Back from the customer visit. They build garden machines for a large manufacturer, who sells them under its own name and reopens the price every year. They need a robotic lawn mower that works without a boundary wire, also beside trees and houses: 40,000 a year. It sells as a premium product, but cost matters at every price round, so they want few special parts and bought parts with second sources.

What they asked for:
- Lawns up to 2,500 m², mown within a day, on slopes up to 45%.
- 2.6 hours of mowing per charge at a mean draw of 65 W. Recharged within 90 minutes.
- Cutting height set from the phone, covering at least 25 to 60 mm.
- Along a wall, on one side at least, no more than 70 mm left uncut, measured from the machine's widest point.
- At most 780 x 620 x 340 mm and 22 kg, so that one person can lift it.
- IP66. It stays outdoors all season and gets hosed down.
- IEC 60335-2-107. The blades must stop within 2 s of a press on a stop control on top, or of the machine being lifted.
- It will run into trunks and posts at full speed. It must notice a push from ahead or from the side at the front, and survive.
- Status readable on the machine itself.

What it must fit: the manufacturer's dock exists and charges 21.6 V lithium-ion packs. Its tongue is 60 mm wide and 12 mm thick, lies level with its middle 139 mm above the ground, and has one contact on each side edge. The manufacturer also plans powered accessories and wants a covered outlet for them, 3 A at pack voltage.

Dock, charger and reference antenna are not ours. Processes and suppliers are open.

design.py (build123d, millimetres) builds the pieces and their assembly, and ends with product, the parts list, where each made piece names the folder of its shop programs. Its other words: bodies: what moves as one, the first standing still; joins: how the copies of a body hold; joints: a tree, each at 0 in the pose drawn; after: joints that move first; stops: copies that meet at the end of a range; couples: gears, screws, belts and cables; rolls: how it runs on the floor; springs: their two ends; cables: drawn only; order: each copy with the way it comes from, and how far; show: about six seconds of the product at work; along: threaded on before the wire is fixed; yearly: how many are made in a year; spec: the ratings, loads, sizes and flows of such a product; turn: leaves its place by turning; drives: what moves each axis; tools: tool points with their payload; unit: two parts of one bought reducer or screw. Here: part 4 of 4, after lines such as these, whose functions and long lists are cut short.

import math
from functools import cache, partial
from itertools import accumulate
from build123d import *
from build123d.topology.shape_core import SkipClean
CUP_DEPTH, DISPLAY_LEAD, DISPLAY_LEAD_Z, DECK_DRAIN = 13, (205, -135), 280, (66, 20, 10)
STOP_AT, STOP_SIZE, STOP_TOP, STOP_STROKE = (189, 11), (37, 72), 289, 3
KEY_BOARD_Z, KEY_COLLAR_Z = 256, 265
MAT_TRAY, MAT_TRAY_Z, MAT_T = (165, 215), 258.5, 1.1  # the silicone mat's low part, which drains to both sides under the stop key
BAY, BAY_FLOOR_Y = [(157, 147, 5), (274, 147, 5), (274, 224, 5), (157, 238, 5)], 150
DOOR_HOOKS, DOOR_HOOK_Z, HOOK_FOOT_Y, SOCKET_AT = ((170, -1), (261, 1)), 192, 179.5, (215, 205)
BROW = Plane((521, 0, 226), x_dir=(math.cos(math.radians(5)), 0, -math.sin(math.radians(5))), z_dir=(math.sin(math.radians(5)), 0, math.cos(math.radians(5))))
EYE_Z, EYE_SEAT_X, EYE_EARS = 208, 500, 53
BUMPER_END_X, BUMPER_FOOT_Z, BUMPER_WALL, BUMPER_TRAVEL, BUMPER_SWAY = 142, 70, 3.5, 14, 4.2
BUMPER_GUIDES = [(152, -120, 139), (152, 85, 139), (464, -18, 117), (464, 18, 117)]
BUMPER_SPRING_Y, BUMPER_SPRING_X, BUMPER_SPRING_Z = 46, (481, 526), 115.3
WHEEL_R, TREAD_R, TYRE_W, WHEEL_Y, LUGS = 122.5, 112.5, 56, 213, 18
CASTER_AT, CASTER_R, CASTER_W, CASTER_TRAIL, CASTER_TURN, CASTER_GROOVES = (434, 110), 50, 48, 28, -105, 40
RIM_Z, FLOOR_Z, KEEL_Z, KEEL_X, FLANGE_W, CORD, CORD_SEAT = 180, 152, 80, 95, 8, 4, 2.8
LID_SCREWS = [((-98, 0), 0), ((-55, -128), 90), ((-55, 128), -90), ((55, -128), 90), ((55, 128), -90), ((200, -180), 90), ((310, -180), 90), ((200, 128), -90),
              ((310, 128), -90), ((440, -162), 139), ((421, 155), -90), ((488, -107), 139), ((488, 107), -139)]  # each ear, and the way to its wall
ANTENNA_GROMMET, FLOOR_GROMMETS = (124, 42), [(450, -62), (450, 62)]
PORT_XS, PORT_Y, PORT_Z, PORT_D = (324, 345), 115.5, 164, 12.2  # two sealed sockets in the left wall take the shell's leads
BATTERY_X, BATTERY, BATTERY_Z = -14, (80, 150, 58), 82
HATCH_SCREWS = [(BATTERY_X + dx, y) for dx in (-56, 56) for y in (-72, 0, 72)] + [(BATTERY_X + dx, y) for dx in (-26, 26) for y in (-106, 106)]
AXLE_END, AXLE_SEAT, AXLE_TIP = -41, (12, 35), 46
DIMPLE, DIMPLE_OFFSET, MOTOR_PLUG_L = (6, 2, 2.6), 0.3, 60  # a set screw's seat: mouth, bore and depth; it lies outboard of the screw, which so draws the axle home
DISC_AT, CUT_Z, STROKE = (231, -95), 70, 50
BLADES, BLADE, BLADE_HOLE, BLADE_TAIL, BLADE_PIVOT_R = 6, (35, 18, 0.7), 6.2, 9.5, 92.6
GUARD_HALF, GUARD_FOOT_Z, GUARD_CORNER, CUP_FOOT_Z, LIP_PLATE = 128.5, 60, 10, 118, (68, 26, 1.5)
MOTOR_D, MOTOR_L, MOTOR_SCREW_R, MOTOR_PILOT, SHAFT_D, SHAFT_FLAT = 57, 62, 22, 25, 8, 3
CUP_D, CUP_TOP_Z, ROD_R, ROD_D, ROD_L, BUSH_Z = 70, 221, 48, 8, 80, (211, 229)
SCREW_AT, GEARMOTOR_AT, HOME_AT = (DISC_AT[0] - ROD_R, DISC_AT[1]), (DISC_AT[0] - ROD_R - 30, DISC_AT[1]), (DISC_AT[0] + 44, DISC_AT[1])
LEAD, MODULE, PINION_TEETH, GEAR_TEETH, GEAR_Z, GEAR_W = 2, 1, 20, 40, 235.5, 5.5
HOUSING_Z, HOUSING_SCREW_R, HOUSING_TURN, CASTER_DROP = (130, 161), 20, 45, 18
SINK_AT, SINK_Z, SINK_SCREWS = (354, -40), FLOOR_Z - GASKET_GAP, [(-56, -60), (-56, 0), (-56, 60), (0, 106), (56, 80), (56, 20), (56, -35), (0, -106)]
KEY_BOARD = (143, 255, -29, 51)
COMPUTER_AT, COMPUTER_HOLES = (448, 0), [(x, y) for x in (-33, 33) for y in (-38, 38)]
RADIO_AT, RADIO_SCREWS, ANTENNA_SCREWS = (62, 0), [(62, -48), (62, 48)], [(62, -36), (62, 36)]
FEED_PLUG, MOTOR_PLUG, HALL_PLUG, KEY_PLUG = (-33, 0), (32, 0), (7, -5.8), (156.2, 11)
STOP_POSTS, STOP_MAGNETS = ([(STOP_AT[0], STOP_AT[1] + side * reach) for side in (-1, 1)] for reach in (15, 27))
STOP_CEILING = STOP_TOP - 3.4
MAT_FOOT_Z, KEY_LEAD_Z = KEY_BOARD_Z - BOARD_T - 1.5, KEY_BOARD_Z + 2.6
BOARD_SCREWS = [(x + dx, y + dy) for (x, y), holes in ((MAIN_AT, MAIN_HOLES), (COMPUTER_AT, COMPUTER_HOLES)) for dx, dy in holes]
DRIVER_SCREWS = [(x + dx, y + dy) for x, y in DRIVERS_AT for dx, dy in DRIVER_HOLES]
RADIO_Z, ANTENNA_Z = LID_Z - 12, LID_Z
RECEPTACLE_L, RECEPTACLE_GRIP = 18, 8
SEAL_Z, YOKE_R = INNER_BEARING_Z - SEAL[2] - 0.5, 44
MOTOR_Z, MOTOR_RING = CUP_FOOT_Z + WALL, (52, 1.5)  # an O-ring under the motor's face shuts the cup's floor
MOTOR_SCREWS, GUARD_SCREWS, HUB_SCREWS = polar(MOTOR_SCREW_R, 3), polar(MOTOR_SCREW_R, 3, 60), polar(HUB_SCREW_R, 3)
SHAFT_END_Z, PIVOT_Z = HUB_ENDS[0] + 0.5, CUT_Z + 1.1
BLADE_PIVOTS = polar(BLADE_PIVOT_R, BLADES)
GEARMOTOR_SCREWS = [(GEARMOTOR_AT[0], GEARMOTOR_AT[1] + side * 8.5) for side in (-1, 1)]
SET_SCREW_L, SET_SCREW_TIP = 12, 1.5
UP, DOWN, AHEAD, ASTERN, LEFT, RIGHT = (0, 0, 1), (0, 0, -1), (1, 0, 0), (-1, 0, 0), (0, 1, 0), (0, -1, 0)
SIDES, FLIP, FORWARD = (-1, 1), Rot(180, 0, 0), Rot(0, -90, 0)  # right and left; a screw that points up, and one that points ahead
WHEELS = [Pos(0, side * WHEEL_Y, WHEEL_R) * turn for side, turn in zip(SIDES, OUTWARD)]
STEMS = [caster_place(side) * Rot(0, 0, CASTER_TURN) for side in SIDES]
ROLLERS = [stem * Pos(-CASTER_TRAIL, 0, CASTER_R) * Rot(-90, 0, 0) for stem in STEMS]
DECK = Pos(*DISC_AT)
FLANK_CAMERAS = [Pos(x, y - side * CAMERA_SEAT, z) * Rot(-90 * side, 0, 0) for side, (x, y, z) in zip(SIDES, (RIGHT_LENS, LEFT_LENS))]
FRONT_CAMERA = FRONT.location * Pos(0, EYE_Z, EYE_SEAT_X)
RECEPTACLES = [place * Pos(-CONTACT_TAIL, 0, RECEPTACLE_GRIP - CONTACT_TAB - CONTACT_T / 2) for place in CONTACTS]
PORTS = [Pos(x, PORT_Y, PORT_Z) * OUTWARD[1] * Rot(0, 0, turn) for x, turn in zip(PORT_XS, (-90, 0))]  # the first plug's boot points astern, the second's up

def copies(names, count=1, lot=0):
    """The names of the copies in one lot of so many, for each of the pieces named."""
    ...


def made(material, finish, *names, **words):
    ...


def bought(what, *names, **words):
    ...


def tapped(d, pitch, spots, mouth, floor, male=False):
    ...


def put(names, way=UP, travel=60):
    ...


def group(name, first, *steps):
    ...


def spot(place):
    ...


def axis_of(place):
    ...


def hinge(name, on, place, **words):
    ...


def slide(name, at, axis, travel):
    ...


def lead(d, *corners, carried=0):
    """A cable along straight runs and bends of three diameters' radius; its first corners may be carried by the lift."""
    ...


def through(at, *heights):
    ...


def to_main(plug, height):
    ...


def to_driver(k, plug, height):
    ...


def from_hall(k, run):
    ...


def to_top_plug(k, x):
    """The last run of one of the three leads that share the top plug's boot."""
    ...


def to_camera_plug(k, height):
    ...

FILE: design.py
def wheel_steps(k):
    side, out, inward = NAMED_SIDES[k], (RIGHT, LEFT)[k], (LEFT, RIGHT)[k]
    bearing = lambda n: copies("Wheel bearing outer, Wheel bearing inner", 1, 2 * k + n)
    return [
        group(f"{side} drum", copies("Drum", 1, k), put(bearing(1), inward), put(copies("Magnet ring", 1, k), inward)),
        group(f"{side} motor cover", copies("Motor cover", 1, k), put(copies("Lip seal", 1, k), out), put(bearing(0), out), put(copies("Drum O-ring", 1, k), out)),
        group(f"{side} rim", copies("Rim", 1, k), put(copies("Tyre", 1, k), out)),
        group(f"{side} wheel cover", copies("Wheel cover", 1, k), put(copies("Wheel inlay", 1, k), inward)),
        group(f"{side} wheel", copies("Axle", 1, k), put(copies("Stator", 1, k), out), put(copies("Motor plug", 1, k), inward), put([f"@{side} drum"], out, 120),
              put([f"@{side} motor cover"], inward, 130), put(copies("Motor cover screw", 6, k), inward, 120), put(copies("Seal sleeve", 1, k), inward, 120),
              put(copies("Sleeve O-ring", 1, k), inward, 120),
              put(copies("Axle key", 1, k), (AHEAD, ASTERN)[k], 100),
              put([f"@{side} rim"], out), put(copies("Rim screw", 6, k), out), put([f"@{side} wheel cover"], out), put(copies("Wheel cover screw", 5, k), inward, 160)),
        group(f"{side} mount", copies("Axle mount", 1, k), put(copies("Mount O-ring", 1, k), inward, 20)),
        put(copies("Mount insert", 4, k), out), put([f"@{side} mount"], out), put(copies("Mount screw", 4, k), out, 90), put([f"@{side} wheel"], out, 130),
        put(copies("Axle screw", 2, k), DOWN, 80),
    ]


def caster_steps(k):
    side, out = NAMED_SIDES[k], axis_of(ROLLERS[k])
    inward, bearing = [-v for v in out], lambda n: copies("Caster bearing outer, Caster bearing inner", 1, 2 * k + n)
    return [
        group(f"{side} roller", copies("Caster core", 1, k), put(copies("Caster tread", 1, k), out), put(bearing(0), inward), put(copies("Spacer", 1, k), out),
              put(bearing(1), out)),
        group(f"{side} housing", copies("Caster housing", 1, k), put(copies("Stem bush", 1, 2 * k), DOWN), put(copies("Stem bush", 1, 2 * k + 1))),
        group(f"{side} arm", copies("Caster arm", 1, k), put(copies("Collar", 1, 2 * k)), put(copies("Collar", 1, 2 * k + 1), out), put([f"@{side} housing"]),
              put(copies("Arm washer", 1, 2 * k)), put(copies("Ring magnet", 1, k)), put(copies("Stem screw", 1, k))),
        put([f"@{side} arm"], DOWN), put(copies("Caster housing screw", 3, k), DOWN, 160), put([f"@{side} roller"], out, 120), put(copies("Arm washer", 1, 2 * k + 1), out, 120),
        put(copies("Caster axle screw", 1, k), out, 120), put(copies("Caster cap", 1, k), out, 120),
    ]


NAMED_SIDES = ("right", "left")
CROSS_BAR = [(a + b) / 2 for a, b in zip(*BUMPER_GUIDES[:2])]
BUMPER_SWING = round(math.degrees(BUMPER_SWAY / (BUMPER_GUIDES[2][0] - CROSS_BAR[0])), 2)
GREY, ORANGE, BLACK, GLOSS = "#4c4f58 plastic", "#ff6a14 plastic", "#1c1c1c plastic", "#101010 plastic"
HUB_MOTOR, BLADE_MOTOR = "frameless outer-rotor BLDC motor 24 V 60 W with Hall sensors, 150 x 22", "BLDC motor 57 x 62, 24 V 100 W 3000 rpm with Hall sensors, shaft seal, IP66"
BEARING_STEEL = {"material": "bearing steel 100Cr6", "finish": "steel"}
PORT = {"material": "PA6", "finish": BLACK, "grams": 8, "threads": tapped(12, 1, [(0, 0)], 3, 11, True)}
PORT_PLUG = {"material": "PA6", "finish": BLACK, "grams": 14, "threads": tapped(12, 1, [(0, 0)], 4, 11)}
GEARMOTOR, LIFT_SCREW = "DC gear motor 25 mm, 24 V 3 W 180 rpm with encoder", "lead screw Tr8x2 with flange nut"

product = {
    "name": "Robotic lawn mower",
    "yearly": 40000,
    "pieces": {
        **made("ASA", GREY, "Shell", "Nose panel", "Tail", "Door", "Left camera panel"),
        **made("ASA", "#4a4a4c plastic", "Top panel"),
        **made("ASA", "#55575c plastic", "Right fender", "Left fender"),
        **made("ASA", BLACK, "Bay"),
        **made("ASA", "#262626 plastic", "Wheel cover"),
        **made("ASA", "#080808 plastic", "Wheel inlay"),
        **made("ASA", "#f03038 plastic", "Stop key"),
        **made("PC", GLOSS, "Display housing", "Right camera panel", "Front window"),
        **made("PC", BLACK, "Visor"),
        **made("PC", "clear", "Display pane"),
        **made("PC", "#1040e0 plastic", "Light border"),
        **made("PC", "#9a9a9a plastic", "Light strip"),
        **made("PC-ABS V0", BLACK, "Tub", "Lid", "Hatch"),
        **made("PP", ORANGE, "Bumper"),
        **made("PP", BLACK, "Caster core", "Caster cap"),
        **made("PP-GF30", BLACK, "Rim", "Guard"),
        **made("PA6-GF30", BLACK, "Motor cup", "Lift frame", "Disc", "Caster housing"),
        **made("acetal (POM)", "white plastic", "Lift gear", "Lift pinion"),
        **made("TPU", ORANGE, "Tyre"),
        **made("TPU", BLACK, "Caster tread"),
        **made("silicone", BLACK, "Keypad"),
        **made("rubber EPDM", "black rubber", "Bellows"),
        **made("foam", "black rubber", "Hatch gasket"),
        **made("aluminium A380", "aluminium", "Drum", "Hub", "Heat sink"),
        **made("aluminium A380", "black paint", "Motor cover", "Axle mount"),
        **made("steel C45", "zinc steel", "Axle"),
        **made("stainless steel 303", "stainless steel", "Seal sleeve"),
        **made("structural steel S355", "zinc steel", "Caster arm"),
        **made("mild steel S235", "zinc steel", "Collar", "Spacer"),
        **made("galvanised steel DX51D", "zinc steel", "Strap", "Angle", "Lip plate"),
        **made("stainless steel 420", "stainless steel", "Blade"),
        **made("phosphor bronze", "nickel", "Charging contact", flexible=True),
        **made("stainless steel 304", "stainless steel", "Bumper spring", "Stop spring"),
        **made("FR4", "green", "Main board", "Driver board", "Hall board", "Key board"),
        **bought("TAPPING 4.2x13", "Lid screw", "Hatch screw", "Tower screw", "Deck screw", "Panel screw", "Angle screw", "Tail screw", "Fender screw", "Guide screw",
                 "Frame screw", "Caster housing screw",
                 "Heat sink screw"),
        **bought("TAPPING 2.9x9.5", "Strap screw", "Board screw", "Radio screw", "Antenna screw", "Key board screw", "Front camera screw", "Flank camera screw",
                 "Wheel cover screw", "Lead nut screw", "Contact screw", "Hall screw"),
        # the machine screws carry a locking patch, which their names cannot say
        **bought("ISO4762 M4x10", "Motor cover screw", "Rim screw"),
        **bought("ISO4762 M5x12", "Mount screw"),
        **bought("ISO7045 M3x6", "Gearmotor screw", "Driver screw"),
        **bought("ISO7380 M4x8", "Disc screw"),
        **bought("ISO7380 M4x10", "Hub screw", "Motor screw"),
        **bought("ISO7380 M4x16", "Guard screw"),
        **bought("ISO7380 M5x10", "Caster axle screw"),
        **bought("ISO7380 M5x12", "Stem screw"),
        **bought("cone-point set screw ISO 4027 M6x12 with sealing patch", "Axle screw", material="stainless steel 304", finish="stainless steel",
                 threads=tapped(6, 1, [(0, 0)], 0, (6 - SET_SCREW_TIP) / 2 - SET_SCREW_L, True)),
        **bought("ISO2338 8x80", "Guide rod"),
        **bought("DIN6799 4", "E-clip"),
        **bought("INSERT M5x8", "Mount insert"),
        **bought("INSERT M4x6", "Disc insert"),
        **bought("MAGNET 8x3", "Magnet"),
        **bought("ORING 44x2.5", "Mount O-ring"),
        **bought("ORING 52x1.5", "Motor O-ring"),
        **bought("ORING 20x1.5", "Sleeve O-ring"),
        **bought("ORING 149.5x1.5", "Drum O-ring"),
        **bought("BEARING 6202 2RS", "Wheel bearing inner", "Wheel bearing outer", **BEARING_STEEL),
        **bought("BEARING 6001 2RS", "Caster bearing inner", "Caster bearing outer", **BEARING_STEEL),
        **bought("BEARING 685 2RS", "Lift bearing inner", "Lift bearing outer", **BEARING_STEEL),
        **bought("wide washer DIN 9021 4.3 x 12", "Guide washer", "Hub washer", material="stainless steel 304", finish="stainless steel"),
        **bought("body washer 4.3 x 25 x 1.5", "Sway washer", material="stainless steel 304", finish="stainless steel"),
        **bought("wide washer DIN 9021 5.3 x 15", "Arm washer", material="stainless steel 304", finish="stainless steel"),
        **bought("parallel key DIN 6885 A 4 x 4 x 16", "Axle key", material="steel C45", finish="steel"),
        **bought("shoulder screw M4 for mower blades", "Blade screw", material="stainless steel 304", finish="stainless steel", threads=tapped(4, 0.7, [(0, 0)], 0, -6, True)),
        **bought("ring magnet 16 x 5.3 x 3", "Ring magnet", finish="nickel", grams=4),
        **bought("plain bush 8 x 10 x 16, iglidur", "Rod bush", material="acetal (POM)", finish="#d8cf8a plastic"),
        **bought("flanged plain bush 12 x 14 x 10, iglidur", "Stem bush", material="acetal (POM)", finish="#606060 plastic"),
        **bought("lip seal DIN 3760 20 x 30 x 7, NBR", "Lip seal", material="rubber NBR", finish="black rubber"),
        **bought("sealing cord 4 mm, closed-cell EPDM sponge, endless", "Cord seal", material="foam", finish="black rubber"),
        **bought("cable grommet 4 x 9 x 3.5, EPDM", "Grommet", material="rubber EPDM", finish="black rubber"),
        **bought("stepless ear clamp 83 x 7 x 0.6", "Ear clamp", material="stainless steel 304", finish="stainless steel"),
        **bought("self-adhesive foam pad 20 x 120 x 3", "Battery pad", material="foam", finish="black rubber"),
        **bought("snap-in membrane vent 9 mm", "Vent", material="PA6", finish=BLACK),
        **bought("thermal pad 16 x 46 x 1.5, 3 W/mK", "Thermal pad", material="silicone", finish="#8fa0b8 plastic"),
        **bought("sealed flat receptacle 6.3 x 0.8, 1.5 mm2, 16 A", "Receptacle", material="PA6", finish=BLACK, grams=2),
        **bought("sealed snap-in socket M12, 17 poles, IP67", "Top socket", **PORT),
        **bought("sealed snap-in socket M12, 12 poles, IP67", "Camera socket", **PORT),
        **bought("angled plug M12 with coupling nut, 17 poles, IP67, moulded on its leads", "Top plug", **PORT_PLUG),
        **bought("angled plug M12 with coupling nut, 12 poles, IP67, moulded on its leads", "Camera plug", **PORT_PLUG),
        **bought("sealed in-line hub motor connector 13 mm, 3 + 5 poles, 15 A", "Motor plug", material="PA6", finish=BLACK, grams=14),
        **bought("lithium-ion battery pack 21.6 V 8 Ah with protection board and thermistor", "Battery", finish=BLACK, grams=1500),
        **bought(HUB_MOTOR, "Stator", finish="copper", grams=1300),
        **bought(HUB_MOTOR, "Magnet ring", finish="steel", grams=370),
        **bought(BLADE_MOTOR, "Blade motor", finish="aluminium", grams=520, threads=tapped(4, 0.7, MOTOR_SCREWS + GUARD_SCREWS, 0, 9)),
        **bought(BLADE_MOTOR, "Blade rotor", finish="steel", grams=200, threads=tapped(4, 0.7, [(0, 0)], SHAFT_END_Z - MOTOR_Z, SHAFT_END_Z - MOTOR_Z + 10)),
        **bought(GEARMOTOR, "Gearmotor", finish="steel", grams=100, threads=tapped(3, 0.5, [(0, y - GEARMOTOR_AT[1]) for _, y in GEARMOTOR_SCREWS], 0, -5)),
        **bought(GEARMOTOR, "Gearmotor shaft", finish="steel", material="steel C45"),
        # the lead screw comes with its journals, flat and groove machined
        **bought(LIFT_SCREW, "Lead screw", material="stainless steel 304", finish="stainless steel", grams=30),
        **bought(LIFT_SCREW, "Lead nut", material="brass C360", finish="brass", grams=12),
        **bought("vision computer module 24 V 6 W on its heat spreader", "Vision computer", finish="aluminium", grams=140),
        **bought("RTK receiver module with inertial sensor, Wi-Fi, Bluetooth and 4G, 5 V 2 W", "Radio", finish="steel", grams=60),
        **bought("multi-band GNSS patch antenna 84 mm, potted, IP67", "Antenna", finish="#d8d0b8 plastic", grams=110),
        **bought("camera module with time-of-flight sensor, 5 V 1.5 W, IP67", "Front camera", finish="#30343c plastic", grams=45),
        **bought("wide-angle camera module 5 V 0.5 W, IP67", "Flank camera", finish="#30343c plastic", grams=12),
        **bought("LED dot-matrix display module 5 V 2 W", "LED matrix", finish="#1c1c22 plastic", grams=70),
        **bought("LED strip 5 V 1.5 W, potted, IP67", "LED strip", finish="white plastic", grams=6),
        **bought("sealed snap-in socket, 4 poles 24 V 5 A", "Accessory socket", material="PA6", finish=BLACK, grams=10),
    },
    "bodies": {
        "frame": ["Tub-1"],
        **{f"{side} wheel": copies("Tyre, Rim, Wheel cover, Wheel inlay, Drum, Drum O-ring, Motor cover, Magnet ring, Lip seal", 1, k) + copies("Wheel bearing outer", 2, k)
           + copies("Motor cover screw, Rim screw", 6, k) + copies("Wheel cover screw", 5, k) for k, side in enumerate(NAMED_SIDES)},
        **{f"{side} caster": copies("Caster arm, Ring magnet, Stem screw, Caster axle screw, Spacer", 1, k) + copies("Collar, Arm washer, Caster bearing inner", 2, k)
           for k, side in enumerate(NAMED_SIDES)},
        **{f"{side} caster wheel": copies("Caster core, Caster tread, Caster cap", 1, k) + copies("Caster bearing outer", 2, k) for k, side in enumerate(NAMED_SIDES)},
        "lift": copies("Motor cup, Rod bush, Lead nut, Motor O-ring, Blade motor, Lip plate, Guard") + ["Magnet-2"] + copies("Lead nut screw", 2) + copies("Motor screw, Guard screw", 3),
        "lift screw": copies("Lead screw, Lift gear, E-clip") + copies("Lift bearing inner", 2),
        "lift pinion": copies("Gearmotor shaft, Lift pinion"),
        "disc": copies("Blade rotor, Hub, Hub washer, Hub screw, Disc") + copies("Disc screw", 3) + copies("Disc insert, Blade screw", BLADES),
        **{f"blade {k + 1}": copies("Blade", 1, k) for k in range(BLADES)},
        "bumper": ["Bumper-1", "Magnet-1"],
        "stop key": ["Stop key-1", "Magnet-3", "Magnet-4"],
    },
    "joins": [
        # tyre and tread don't bond to their polypropylene: they lock round its edges and keys; the inlay is welded by ultrasound
        *([f"{a}-{k}", f"{b}-{k}", how] for k in (1, 2) for a, b, how in (
            ("Tyre", "Rim", "overmould"), ("Caster tread", "Caster core", "overmould"), ("Wheel inlay", "Wheel cover", "weld"), ("Magnet ring", "Drum", "glue"),
            ("Stator", "Axle", "press"), ("Lip seal", "Motor cover", "press"), ("Caster cap", "Caster core", "snap"), ("Motor plug", "Axle", "glue"),
            ("Receptacle", "Charging contact", "press"))),
        *([f"{a}-{2 * k - n}", f"{b}-{k}", how] for k in (1, 2) for n in (1, 0) for a, b, how in (
            ("Wheel bearing inner", "Axle", "press"), ("Wheel bearing outer", ("Drum", "Motor cover")[n], "press"), ("Caster bearing outer", "Caster core", "press"),
            ("Stem bush", "Caster housing", "press"), ("Collar", "Caster arm", "weld"))),
        # the knurled inserts are melted in, not pressed cold
        *([name, holder, "press"] for names, holder in (
            (copies("Mount insert", 8) + copies("Guide rod", 2), "Tub-1"),
            (copies("Lift bearing inner", 2), "Lead screw-1"),
            (["Rod bush-1"], "Motor cup-1"), (copies("Disc insert", BLADES), "Disc-1"), (["Lift pinion-1"], "Gearmotor shaft-1")) for name in names),
        *([f"{a}-1", f"{b}-1", "glue"] for a, b in (
            ("Light border", "Display housing"), ("Display pane", "Light border"), ("LED matrix", "Light border"), ("Right camera panel", "Display housing"),
            ("Left camera panel", "Shell"),
            ("Bay", "Shell"), ("Light strip", "Visor"), ("LED strip", "Light strip"), ("Front window", "Visor"), ("Battery pad", "Battery"))),
        ["Magnet-1", "Bumper-1", "press"], ["Magnet-2", "Motor cup-1", "glue"], ["Magnet-3", "Stop key-1", "glue"], ["Magnet-4", "Stop key-1", "glue"],
        ["Door-1", "Bay-1", "snap"], ["Accessory socket-1", "Bay-1", "snap"], *([name, "Lid-1", "snap"] for name in copies("Vent", 2)),
        ["Top socket-1", "Tub-1", "snap"], ["Camera socket-1", "Tub-1", "snap"],
        ["Ear clamp-1", "Bellows-1", "clamp"], ["Bellows-1", "Tub-1", "clamp"],
    ],
    "joints": [
        *(hinge(f"{side} wheel", "frame", wheel * Pos(0, 0, TYRE_W / 2), axis=list(LEFT)) for side, wheel in zip(NAMED_SIDES, WHEELS)),
        slide("lift", (*DISC_AT, BUSH_Z[0]), UP, STROKE),
        hinge("lift screw", "frame", Pos(*SCREW_AT, GEAR_Z)),
        hinge("lift pinion", "frame", Pos(*GEARMOTOR_AT, GEAR_Z)),
        hinge("disc", "lift", DECK * Pos(0, 0, MOTOR_Z)),
        *(hinge(f"blade {k + 1}", "disc", DECK * Pos(x, y, CUT_Z)) for k, (x, y) in enumerate(BLADE_PIVOTS)),
        *(hinge(f"{side} caster", "frame", stem * Pos(0, 0, HOUSING_Z[0]), type="turn-slide", range={"slide": [-CASTER_DROP, 0]}, holds_by="load", lifted=True) for side,
          stem in zip(NAMED_SIDES, STEMS)),
        *(hinge(f"{side} caster wheel", f"{side} caster", roller) for side, roller in zip(NAMED_SIDES, ROLLERS)),
        # the bumper goes back in its slots, and swings about its cross bar once the front posts have left their Vs
        {**slide("bumper", CROSS_BAR, AHEAD, BUMPER_TRAVEL), "type": "turn-slide", "about": list(UP), "after": {"bumper.slide": -BUMPER_TRAVEL / 2},
         "range": {"slide": [-BUMPER_TRAVEL, 0], "turn": [-BUMPER_SWING, BUMPER_SWING]}},
        slide("stop key", (*STOP_AT, KEY_COLLAR_Z), UP, STOP_STROKE),
    ],
    "stops": [
        {"joint": "lift", "at": 0, "between": ["Motor cup-1", "Lift frame-1"]}, {"joint": "lift", "at": -STROKE, "between": ["Motor cup-1", "Tub-1"]},
        {"joint": "bumper.slide", "at": 0, "between": ["Bumper-1", "Tub-1"]}, {"joint": "bumper.slide", "at": -BUMPER_TRAVEL, "between": ["Bumper-1", "Tub-1"]},
        {"joint": "stop key", "at": 0, "between": ["Stop key-1", "Top panel-1"]}, {"joint": "stop key", "at": -STOP_STROKE, "between": ["Stop key-1", "Keypad-1"]},
        *({"joint": f"{side} caster.slide", "at": at, "between": [f"{name}-{2 * k + 1}", f"Stem bush-{2 * k + n}"]} for k, side in enumerate(NAMED_SIDES)
          for at, name, n in ((0, "Collar", 1), (-CASTER_DROP, "Arm washer", 2))),
    ],
    "couples": [
        {"follows": "lift screw", "drive": "lift", "ratio": -360 / LEAD, "between": ["Lead screw-1", "Lead nut-1"], "unit": True},
        {"follows": "lift pinion", "drive": "lift screw", "ratio": -GEAR_TEETH / PINION_TEETH, "between": ["Lift pinion-1", "Lift gear-1"]},
    ],
    "springs": [
        *({"copy": f"Bumper spring-{k + 1}", "from": ["frame", [BUMPER_SPRING_X[0], y, BUMPER_SPRING_Z]], "to": ["bumper", [BUMPER_SPRING_X[1], y, BUMPER_SPRING_Z]]}
          for k, y in enumerate((-BUMPER_SPRING_Y, BUMPER_SPRING_Y))),
        *({"copy": f"Stop spring-{k + 1}", "from": ["frame", [*at, MAT_TRAY_Z]], "to": ["stop key", [*at, STOP_CEILING]]} for k, at in enumerate(STOP_POSTS)),
        {"copy": "Bellows-1", "from": ["frame", [*DISC_AT, FLOOR_Z - 1]], "to": ["lift", [*DISC_AT, CUP_FOOT_Z]]},
    ],
    "drives": [
        *({"joint": f"{side} wheel", "by": copies("Stator, Magnet ring", 1, k), "rated": 6.5, "peak": 14, "speed": 372} for k, side in enumerate(NAMED_SIDES)),
        {"joint": "disc", "by": ["Blade motor-1", "Blade rotor-1"], "rated": 0.32, "peak": 0.6, "speed": 16800},
        {"joint": "lift", "by": ["Gearmotor-1", "Gearmotor shaft-1"], "rated": 100, "peak": 250, "speed": 3},
    ],
    "tools": [{"on": "Disc-1", "at": [*DISC_AT, CUT_Z], "payload_kg": 0}],
    "rolls": {"along": list(AHEAD), "wheels": [[f"{side} {wheel}", f"{tyre}-{k + 1}"] for k, side in enumerate(NAMED_SIDES) for wheel,
                                               tyre in (("wheel", "Tyre"), ("caster wheel", "Caster tread"))]},
    # Supply: the battery gives 21.6 V, 30 A peak, through the main board's 20 A fuse to its main switch, a pair of FETs. The power key or the dock turns them on;
    # the controller holds them on, and lets go to switch the mower off. Off, nothing is fed but the switch itself.
    # Charge: 7.4 A from the dock through the two contacts, a 10 A fuse and a two-way FET switch. The controller closes it only while the pack's thermistor
    # reads 0 to 45 C, and opens it by the pack's voltage and the current in the shunt. The dock also feeds the 5 V converter through a diode, so that the
    # controller runs, and can close the switch, when the pack's protection has cut it off.
    # 21.6 V rail: three driver boards (10 A peak each), the lift's bridge (limited to 0.24 A), the vision computer (0.3 A) and the accessory socket (3 A).
    # 5 V rail, from the main board's step-down converter, 3 A: display, radio and sounder. 3.3 V rail, 0.5 A: controller, Hall boards, key board and the gearmotor's encoder.
    # Each driver board feeds one brushless motor and reads its three Hall sensors through one cable.
    # The stop key's two Hall sensors each pull down the enable line, which runs through the main board to the driver boards of wheels and disc. With the line down,
    # gates tie two legs of each bridge to ground: no field can turn, and the shorted windings brake the disc. The third leg can feed only direct current,
    # with which the wheels hold on a slope. Without supply, three more FETs on each board short the windings, fed by the motor itself.
    # The controller reads the line, stops the lift, and holds the line down until the mower is started again. It does the same when it is lifted:
    # when both casters drop, or one stays down for 10 s. It slows to 0.3 m/s near borders and near what the cameras see, and reverses at the bumper's signal.
    # The vision computer supplies and reads the three cameras and drives the light strip; the radio feeds the antenna.
    # The shell's seven leads end in two sealed plugs outside the tub. Inside, each lead ends at its socket on a board; its keyed plug is not drawn
    "cables": [
        # the battery's leads have a loop, so that the hatch can be lowered before they are unplugged
        lead(6, *through((BATTERY_X + 26, 45), BATTERY_Z + BATTERY[2] + 8, 205), (BATTERY_X + 26, -40, 205), (70, -40, 205), (70, 93, 205), *to_main("battery", 205)),
        lead(2.5, *through((BATTERY_X + 26, 53), BATTERY_Z + BATTERY[2] + 8, 211), (BATTERY_X + 26, -46, 211), (76, -46, 211), (76, 79, 211), *to_main("thermistor", 211)),
        *(lead(4, spot(receptacle * Pos(0, 0, -RECEPTACLE_L)), (x, y, 137.5), (x, y, 182), (300, lane, 182), *to_main(plug, 197))
          for receptacle, (x, y), lane, plug in zip(RECEPTACLES, FLOOR_GROMMETS, (-71, 80), ("charge minus", "charge plus"))),
        *(lead(6, *to_driver(k, FEED_PLUG, z)[::-1], *to_main(plug, z)) for k, (plug, z) in enumerate((("blade drive", 218), ("right drive", 210), ("left drive", 202)))),
        # each wheel's lead draws out through its mount far enough to be unplugged outside
        *(lead(5, *to_driver(k + 1, MOTOR_PLUG, 187)[::-1], (335, lane, 187), (115, lane, 187), (60, side * 88, 175), (48, side * 89, WHEEL_R), (0, side * 89, WHEEL_R),
               spot(WHEELS[k] * Pos(0, 0, AXLE_END - MOTOR_PLUG_L))) for k, (side, lane) in enumerate(zip(SIDES, (-22, 105)))),
        *(lead(5, *(spot(wheel * Pos(*at)) for at in ((0, 0, AXLE_END + 6), (0, 0, 23.5), (YOKE_R, 0, 23.5)))) for wheel in WHEELS),
        lead(5, (253, -95, MOTOR_Z + MOTOR_L), (253, -95, 200), (231, -66, 202), (203, -95, 205), (228, -121, 208), (242, -104, 238), (298, -116, 238),
             *to_driver(0, MOTOR_PLUG, 185), carried=3),
        lead(3.5, (GEARMOTOR_AT[0], GEARMOTOR_AT[1] + 10, 173), (GEARMOTOR_AT[0], -45, 173), (158, -30, 196), *to_main("lift", 196)),
        lead(2.5, *from_hall(0, 10), (404, -78, 176), (300, -76, 176), (285, -28, 180), *to_main("right lift", 180)),
        lead(2.5, *from_hall(1, 20), (360, 88, 194), (300, 56, 196), *to_main("left lift", 196)),
        lead(2.5, *from_hall(2, 16), (149, 55, 190), (190, 10, 186), *to_main("bump", 186)),
        lead(2.5, *from_hall(3, 20), (298, -45, 222), *to_main("home", 204)),
        lead(5, (COMPUTER_AT[0] - 38, -9, 170), (340, -9, 170), (320, -9, 196), *to_main("computer", 196)),
        lead(6, spot(PORTS[0] * Pos(0, 0, -11)), (PORT_XS[0], 85, PORT_Z), (290, 88, 226), *to_main("top", 226)),
        lead(5, spot(PORTS[1] * Pos(0, 0, -11)), (PORT_XS[1], 82, PORT_Z), (385, 62, 170), (430, 56, 170), (430, 32, 170)),
        # the lid's radio has a loop too
        lead(4, (RADIO_AT[0] + 32, -10, 228), (114, -10, 228), (114, -10, 175), (114, 20, 175), (114, 20, 220), *to_main("radio", 220)),
        lead(4, (RADIO_AT[0] + 27.5, 10, ANTENNA_Z + 12.5), *through(ANTENNA_GROMMET, 261, 228), (RADIO_AT[0] + 32, 34, 228)),
        lead(4, *through(DISPLAY_LEAD, 283.7, 255), (272, -80, 255), (272, 132, 255), *to_top_plug(0, 272)),
        lead(4, (KEY_BOARD[0], KEY_PLUG[1], KEY_LEAD_Z), (129, KEY_PLUG[1], KEY_LEAD_Z), (131, 100, KEY_LEAD_Z), (150, 122, 256), (180, 130, 225), *to_top_plug(1, 182)),
        lead(4, (SOCKET_AT[0], BAY_FLOOR_Y - 14, SOCKET_AT[1]), (SOCKET_AT[0], 122, SOCKET_AT[1]), (242, 122, 203), *to_top_plug(2, 252)),
        lead(4, spot(FRONT_CAMERA * Pos(-9, 0, -13)), (440, -9, EYE_Z), (405, 70, 207), (384, 106, 207), *to_camera_plug(0, 207)),
        lead(4, spot(FLANK_CAMERAS[1] * Pos(0, 0, -11)), spot(FLANK_CAMERAS[1] * Pos(0, 0, -41)), (300, 130, 205), (312, 142, 228), *to_camera_plug(1, 216)),
        lead(4, spot(FLANK_CAMERAS[0] * Pos(0, 0, -11)), spot(FLANK_CAMERAS[0] * Pos(0, 0, -32)), (345, -173, 230), (405, -125, 222), (390, 70, 216), (378, 104, 212),
             *to_camera_plug(2, 212)),
        lead(4, spot(BROW.location * Pos(-7, 9, 5.6)), (470, 9, 230), (420, 70, 204), (392, 106, 202), *to_camera_plug(3, 202)),
    ],
    "order": [
        {"put": ["Tub-1"]},
        *wheel_steps(0), *wheel_steps(1), put(copies("Top socket, Camera socket"), LEFT),
        put(copies("Guide rod", 2)),
        # each lift bearing is pressed on by its inner ring, with the screw's other end on the anvil; the lower one would not pass the cup's hole, so it follows the nut
        group("carrier", ["Motor cup-1"], put(["Rod bush-1"]), put(["Magnet-2"]), put(["Motor O-ring-1"], UP, 150), put(["Blade motor-1", "Blade rotor-1"], UP, 150),
              put(["Lead nut-1", "Lead screw-1"], UP, 90), put(copies("Lead nut screw", 2)),
              put(["Lift bearing outer-2", "Lift bearing inner-2"]), put(["Lift bearing outer-1", "Lift bearing inner-1"], DOWN)),
        group("bellows", ["Bellows-1"], put(["Ear clamp-1"])),
        put(["@carrier"], UP, 160), put(["@bellows"], DOWN, 160), put(["Lip plate-1"], DOWN), put(copies("Motor screw", 3), DOWN),
        group("lift frame", ["Lift frame-1"], put(["Gearmotor-1", "Gearmotor shaft-1"], DOWN, 90),
              put(copies("Gearmotor screw", 2)), put(["Lift pinion-1"]), put(["Hall board-4"]), put(["Hall screw-4"])),
        put(["@lift frame"], UP, 100), put(copies("Frame screw", 4), UP, 100), put(["Lift gear-1"]), put(["E-clip-1"], ASTERN),
        put(copies("Grommet", 2, 1), DOWN),
        group("drivers", ["Heat sink-1"], put(["Hatch gasket-2"] + copies("Thermal pad", 3)), put(copies("Driver board", 3)), put(copies("Driver screw", len(DRIVER_SCREWS)))),
        put(["@drivers"], DOWN, 160), put(copies("Heat sink screw", len(SINK_SCREWS)), DOWN, 160),
        put(copies("Main board, Vision computer") + copies("Hall board", 3), UP, 100), put(copies("Board screw", len(BOARD_SCREWS)) + copies("Hall screw", 3), UP, 100),
        *caster_steps(0), *caster_steps(1), put(["Cord seal-1"], UP, 80),
        group("lid", ["Lid-1"], put(copies("Grommet, Antenna") + copies("Vent", 2)), put(copies("Antenna screw", 2)), put(["Radio-1"], DOWN, 80),
              put(copies("Radio screw", 2), DOWN, 80)),
        put(["@lid"], UP, 90), put(copies("Lid screw", len(LID_SCREWS)), UP, 110),
        group("battery", ["Hatch-1"], put(["Hatch gasket-1"]), put(["Battery-1"]), put(["Battery pad-1"]), put(["Strap-1"]), put(copies("Strap screw", 2), UP, 80)),
        put(["@battery"], DOWN, 160), put(copies("Hatch screw", len(HATCH_SCREWS)), DOWN, 100),
        put(["Tail-1"], ASTERN, 140), put(copies("Tail screw", 4), ASTERN), put(copies("Right fender, Left fender")), put(copies("Fender screw", 4), UP, 80),
        group("screen", ["Light border-1"], put(["Display pane-1"]), put(["LED matrix-1"], DOWN)),
        group("right eye", ["Right camera panel-1"], put(["Flank camera-1"], LEFT), put(copies("Flank camera screw", 2), LEFT)),
        group("display", ["Display housing-1"], put(["Grommet-2"]), put(["@screen"])),
        group("visor", ["Visor-1"], put(["Light strip-1"], AHEAD, 120), put(["LED strip-1"], ASTERN, 120), put(["Front window-1"], ASTERN, 120),
              put(["Front camera-1"], ASTERN, 120),
              put(copies("Front camera screw", 2), ASTERN, 120), put(copies("Angle", 2), ASTERN, 120), put(copies("Panel screw", 2), ASTERN, 120)),
        group("top", ["Top panel-1"], put(["Stop key-1"], DOWN), put(copies("Magnet", 2, 1), DOWN), put(copies("Stop spring", 2), DOWN), put(["Keypad-1"], DOWN), put(["Key board-1"], DOWN),
              put(copies("Key board screw", 4), DOWN), put(["@visor"], DOWN), put(copies("Angle screw", 2), DOWN)),
        group("left eye", ["Left camera panel-1"], put(["Flank camera-2"], RIGHT), put(copies("Flank camera screw", 2, 1), RIGHT)),
        group("bay", ["Bay-1"], put(["Accessory socket-1"], LEFT)),
        group("shell", ["Shell-1"], put(["@top"], UP, 140), put(["@display"], UP, 180), put(copies("Deck screw", 9), DOWN, 200),
              *({"put": [name], "path": [[0, inward, 0], [0, 0, -140]]} for name, inward in (("@right eye", 20), ("@left eye", -15), ("@bay", -15)))),
        put(["@shell"], UP, 180), put(copies("Tower screw", 4), DOWN, 200), put(["Door-1"], LEFT),
        {"put": copies("Top plug, Camera plug"), "path": [[0, 9, 0], [0, 0, -100]]},
        group("nose", ["Nose panel-1"], put(copies("Charging contact", 2), ASTERN, 120), put(copies("Contact screw", 2), ASTERN, 120), put(copies("Angle", 2, 1), ASTERN, 120),
              put(copies("Panel screw", 2, 1), ASTERN, 120)),
        put(["@nose"], AHEAD, 140), put(copies("Angle screw", 2, 1), DOWN, 160), {"put": copies("Receptacle", 2), "path": [[-10, 0, 0], [0, 0, -33], [110, 0, 0]]},
        group("bumper", ["Bumper-1"], put(["Magnet-1"]), put(copies("Bumper spring", 2), ASTERN, 40)),
        {"put": ["@bumper"], "path": [[0, 0, -32], [25, 22, 0], [0, 0, -130]]}, put(copies("Guide washer, Sway washer", 2), DOWN, 160), put(copies("Guide screw", 4), DOWN, 160),
        put(["Guard-1"], DOWN, 130), put(copies("Guard screw", 3), DOWN, 130), put(["Hub-1"], DOWN, 130), put(["Hub washer-1"], DOWN, 130), put(["Hub screw-1"], DOWN, 130),
        group("disc", ["Disc-1"], put(copies("Disc insert", BLADES), DOWN), put(copies("Blade", BLADES), DOWN), put(copies("Blade screw", BLADES), DOWN)),
        put(["@disc"], DOWN, 110), put(copies("Disc screw", 3), DOWN, 110),
    ],
    "show": [
        {"move": {"lift": -35, "disc": 720, "right caster.turn": -CASTER_TURN, "left caster.turn": -CASTER_TURN}, "seconds": 1.5},
        {"light": True, "seconds": 0.3},
        {"move": {"roll": 600, "disc": 5040}, "seconds": 3, "steady": True},
        {"move": {"bumper.slide": -BUMPER_TRAVEL}, "seconds": 0.3},
        {"move": {"roll": 450, "bumper.slide": 0, "lift": 0, "disc": 5760}, "seconds": 1.2},
        {"move": {"stop key": -STOP_STROKE}, "seconds": 0.2},
        {"move": {"stop key": 0}, "seconds": 0.2},
    ],
    "spec": {"size": [698, 550, 307], "grams": 19800, "volts": 21.6, "watts": 65, "ip": 66, "run_hours": 2.6},
}
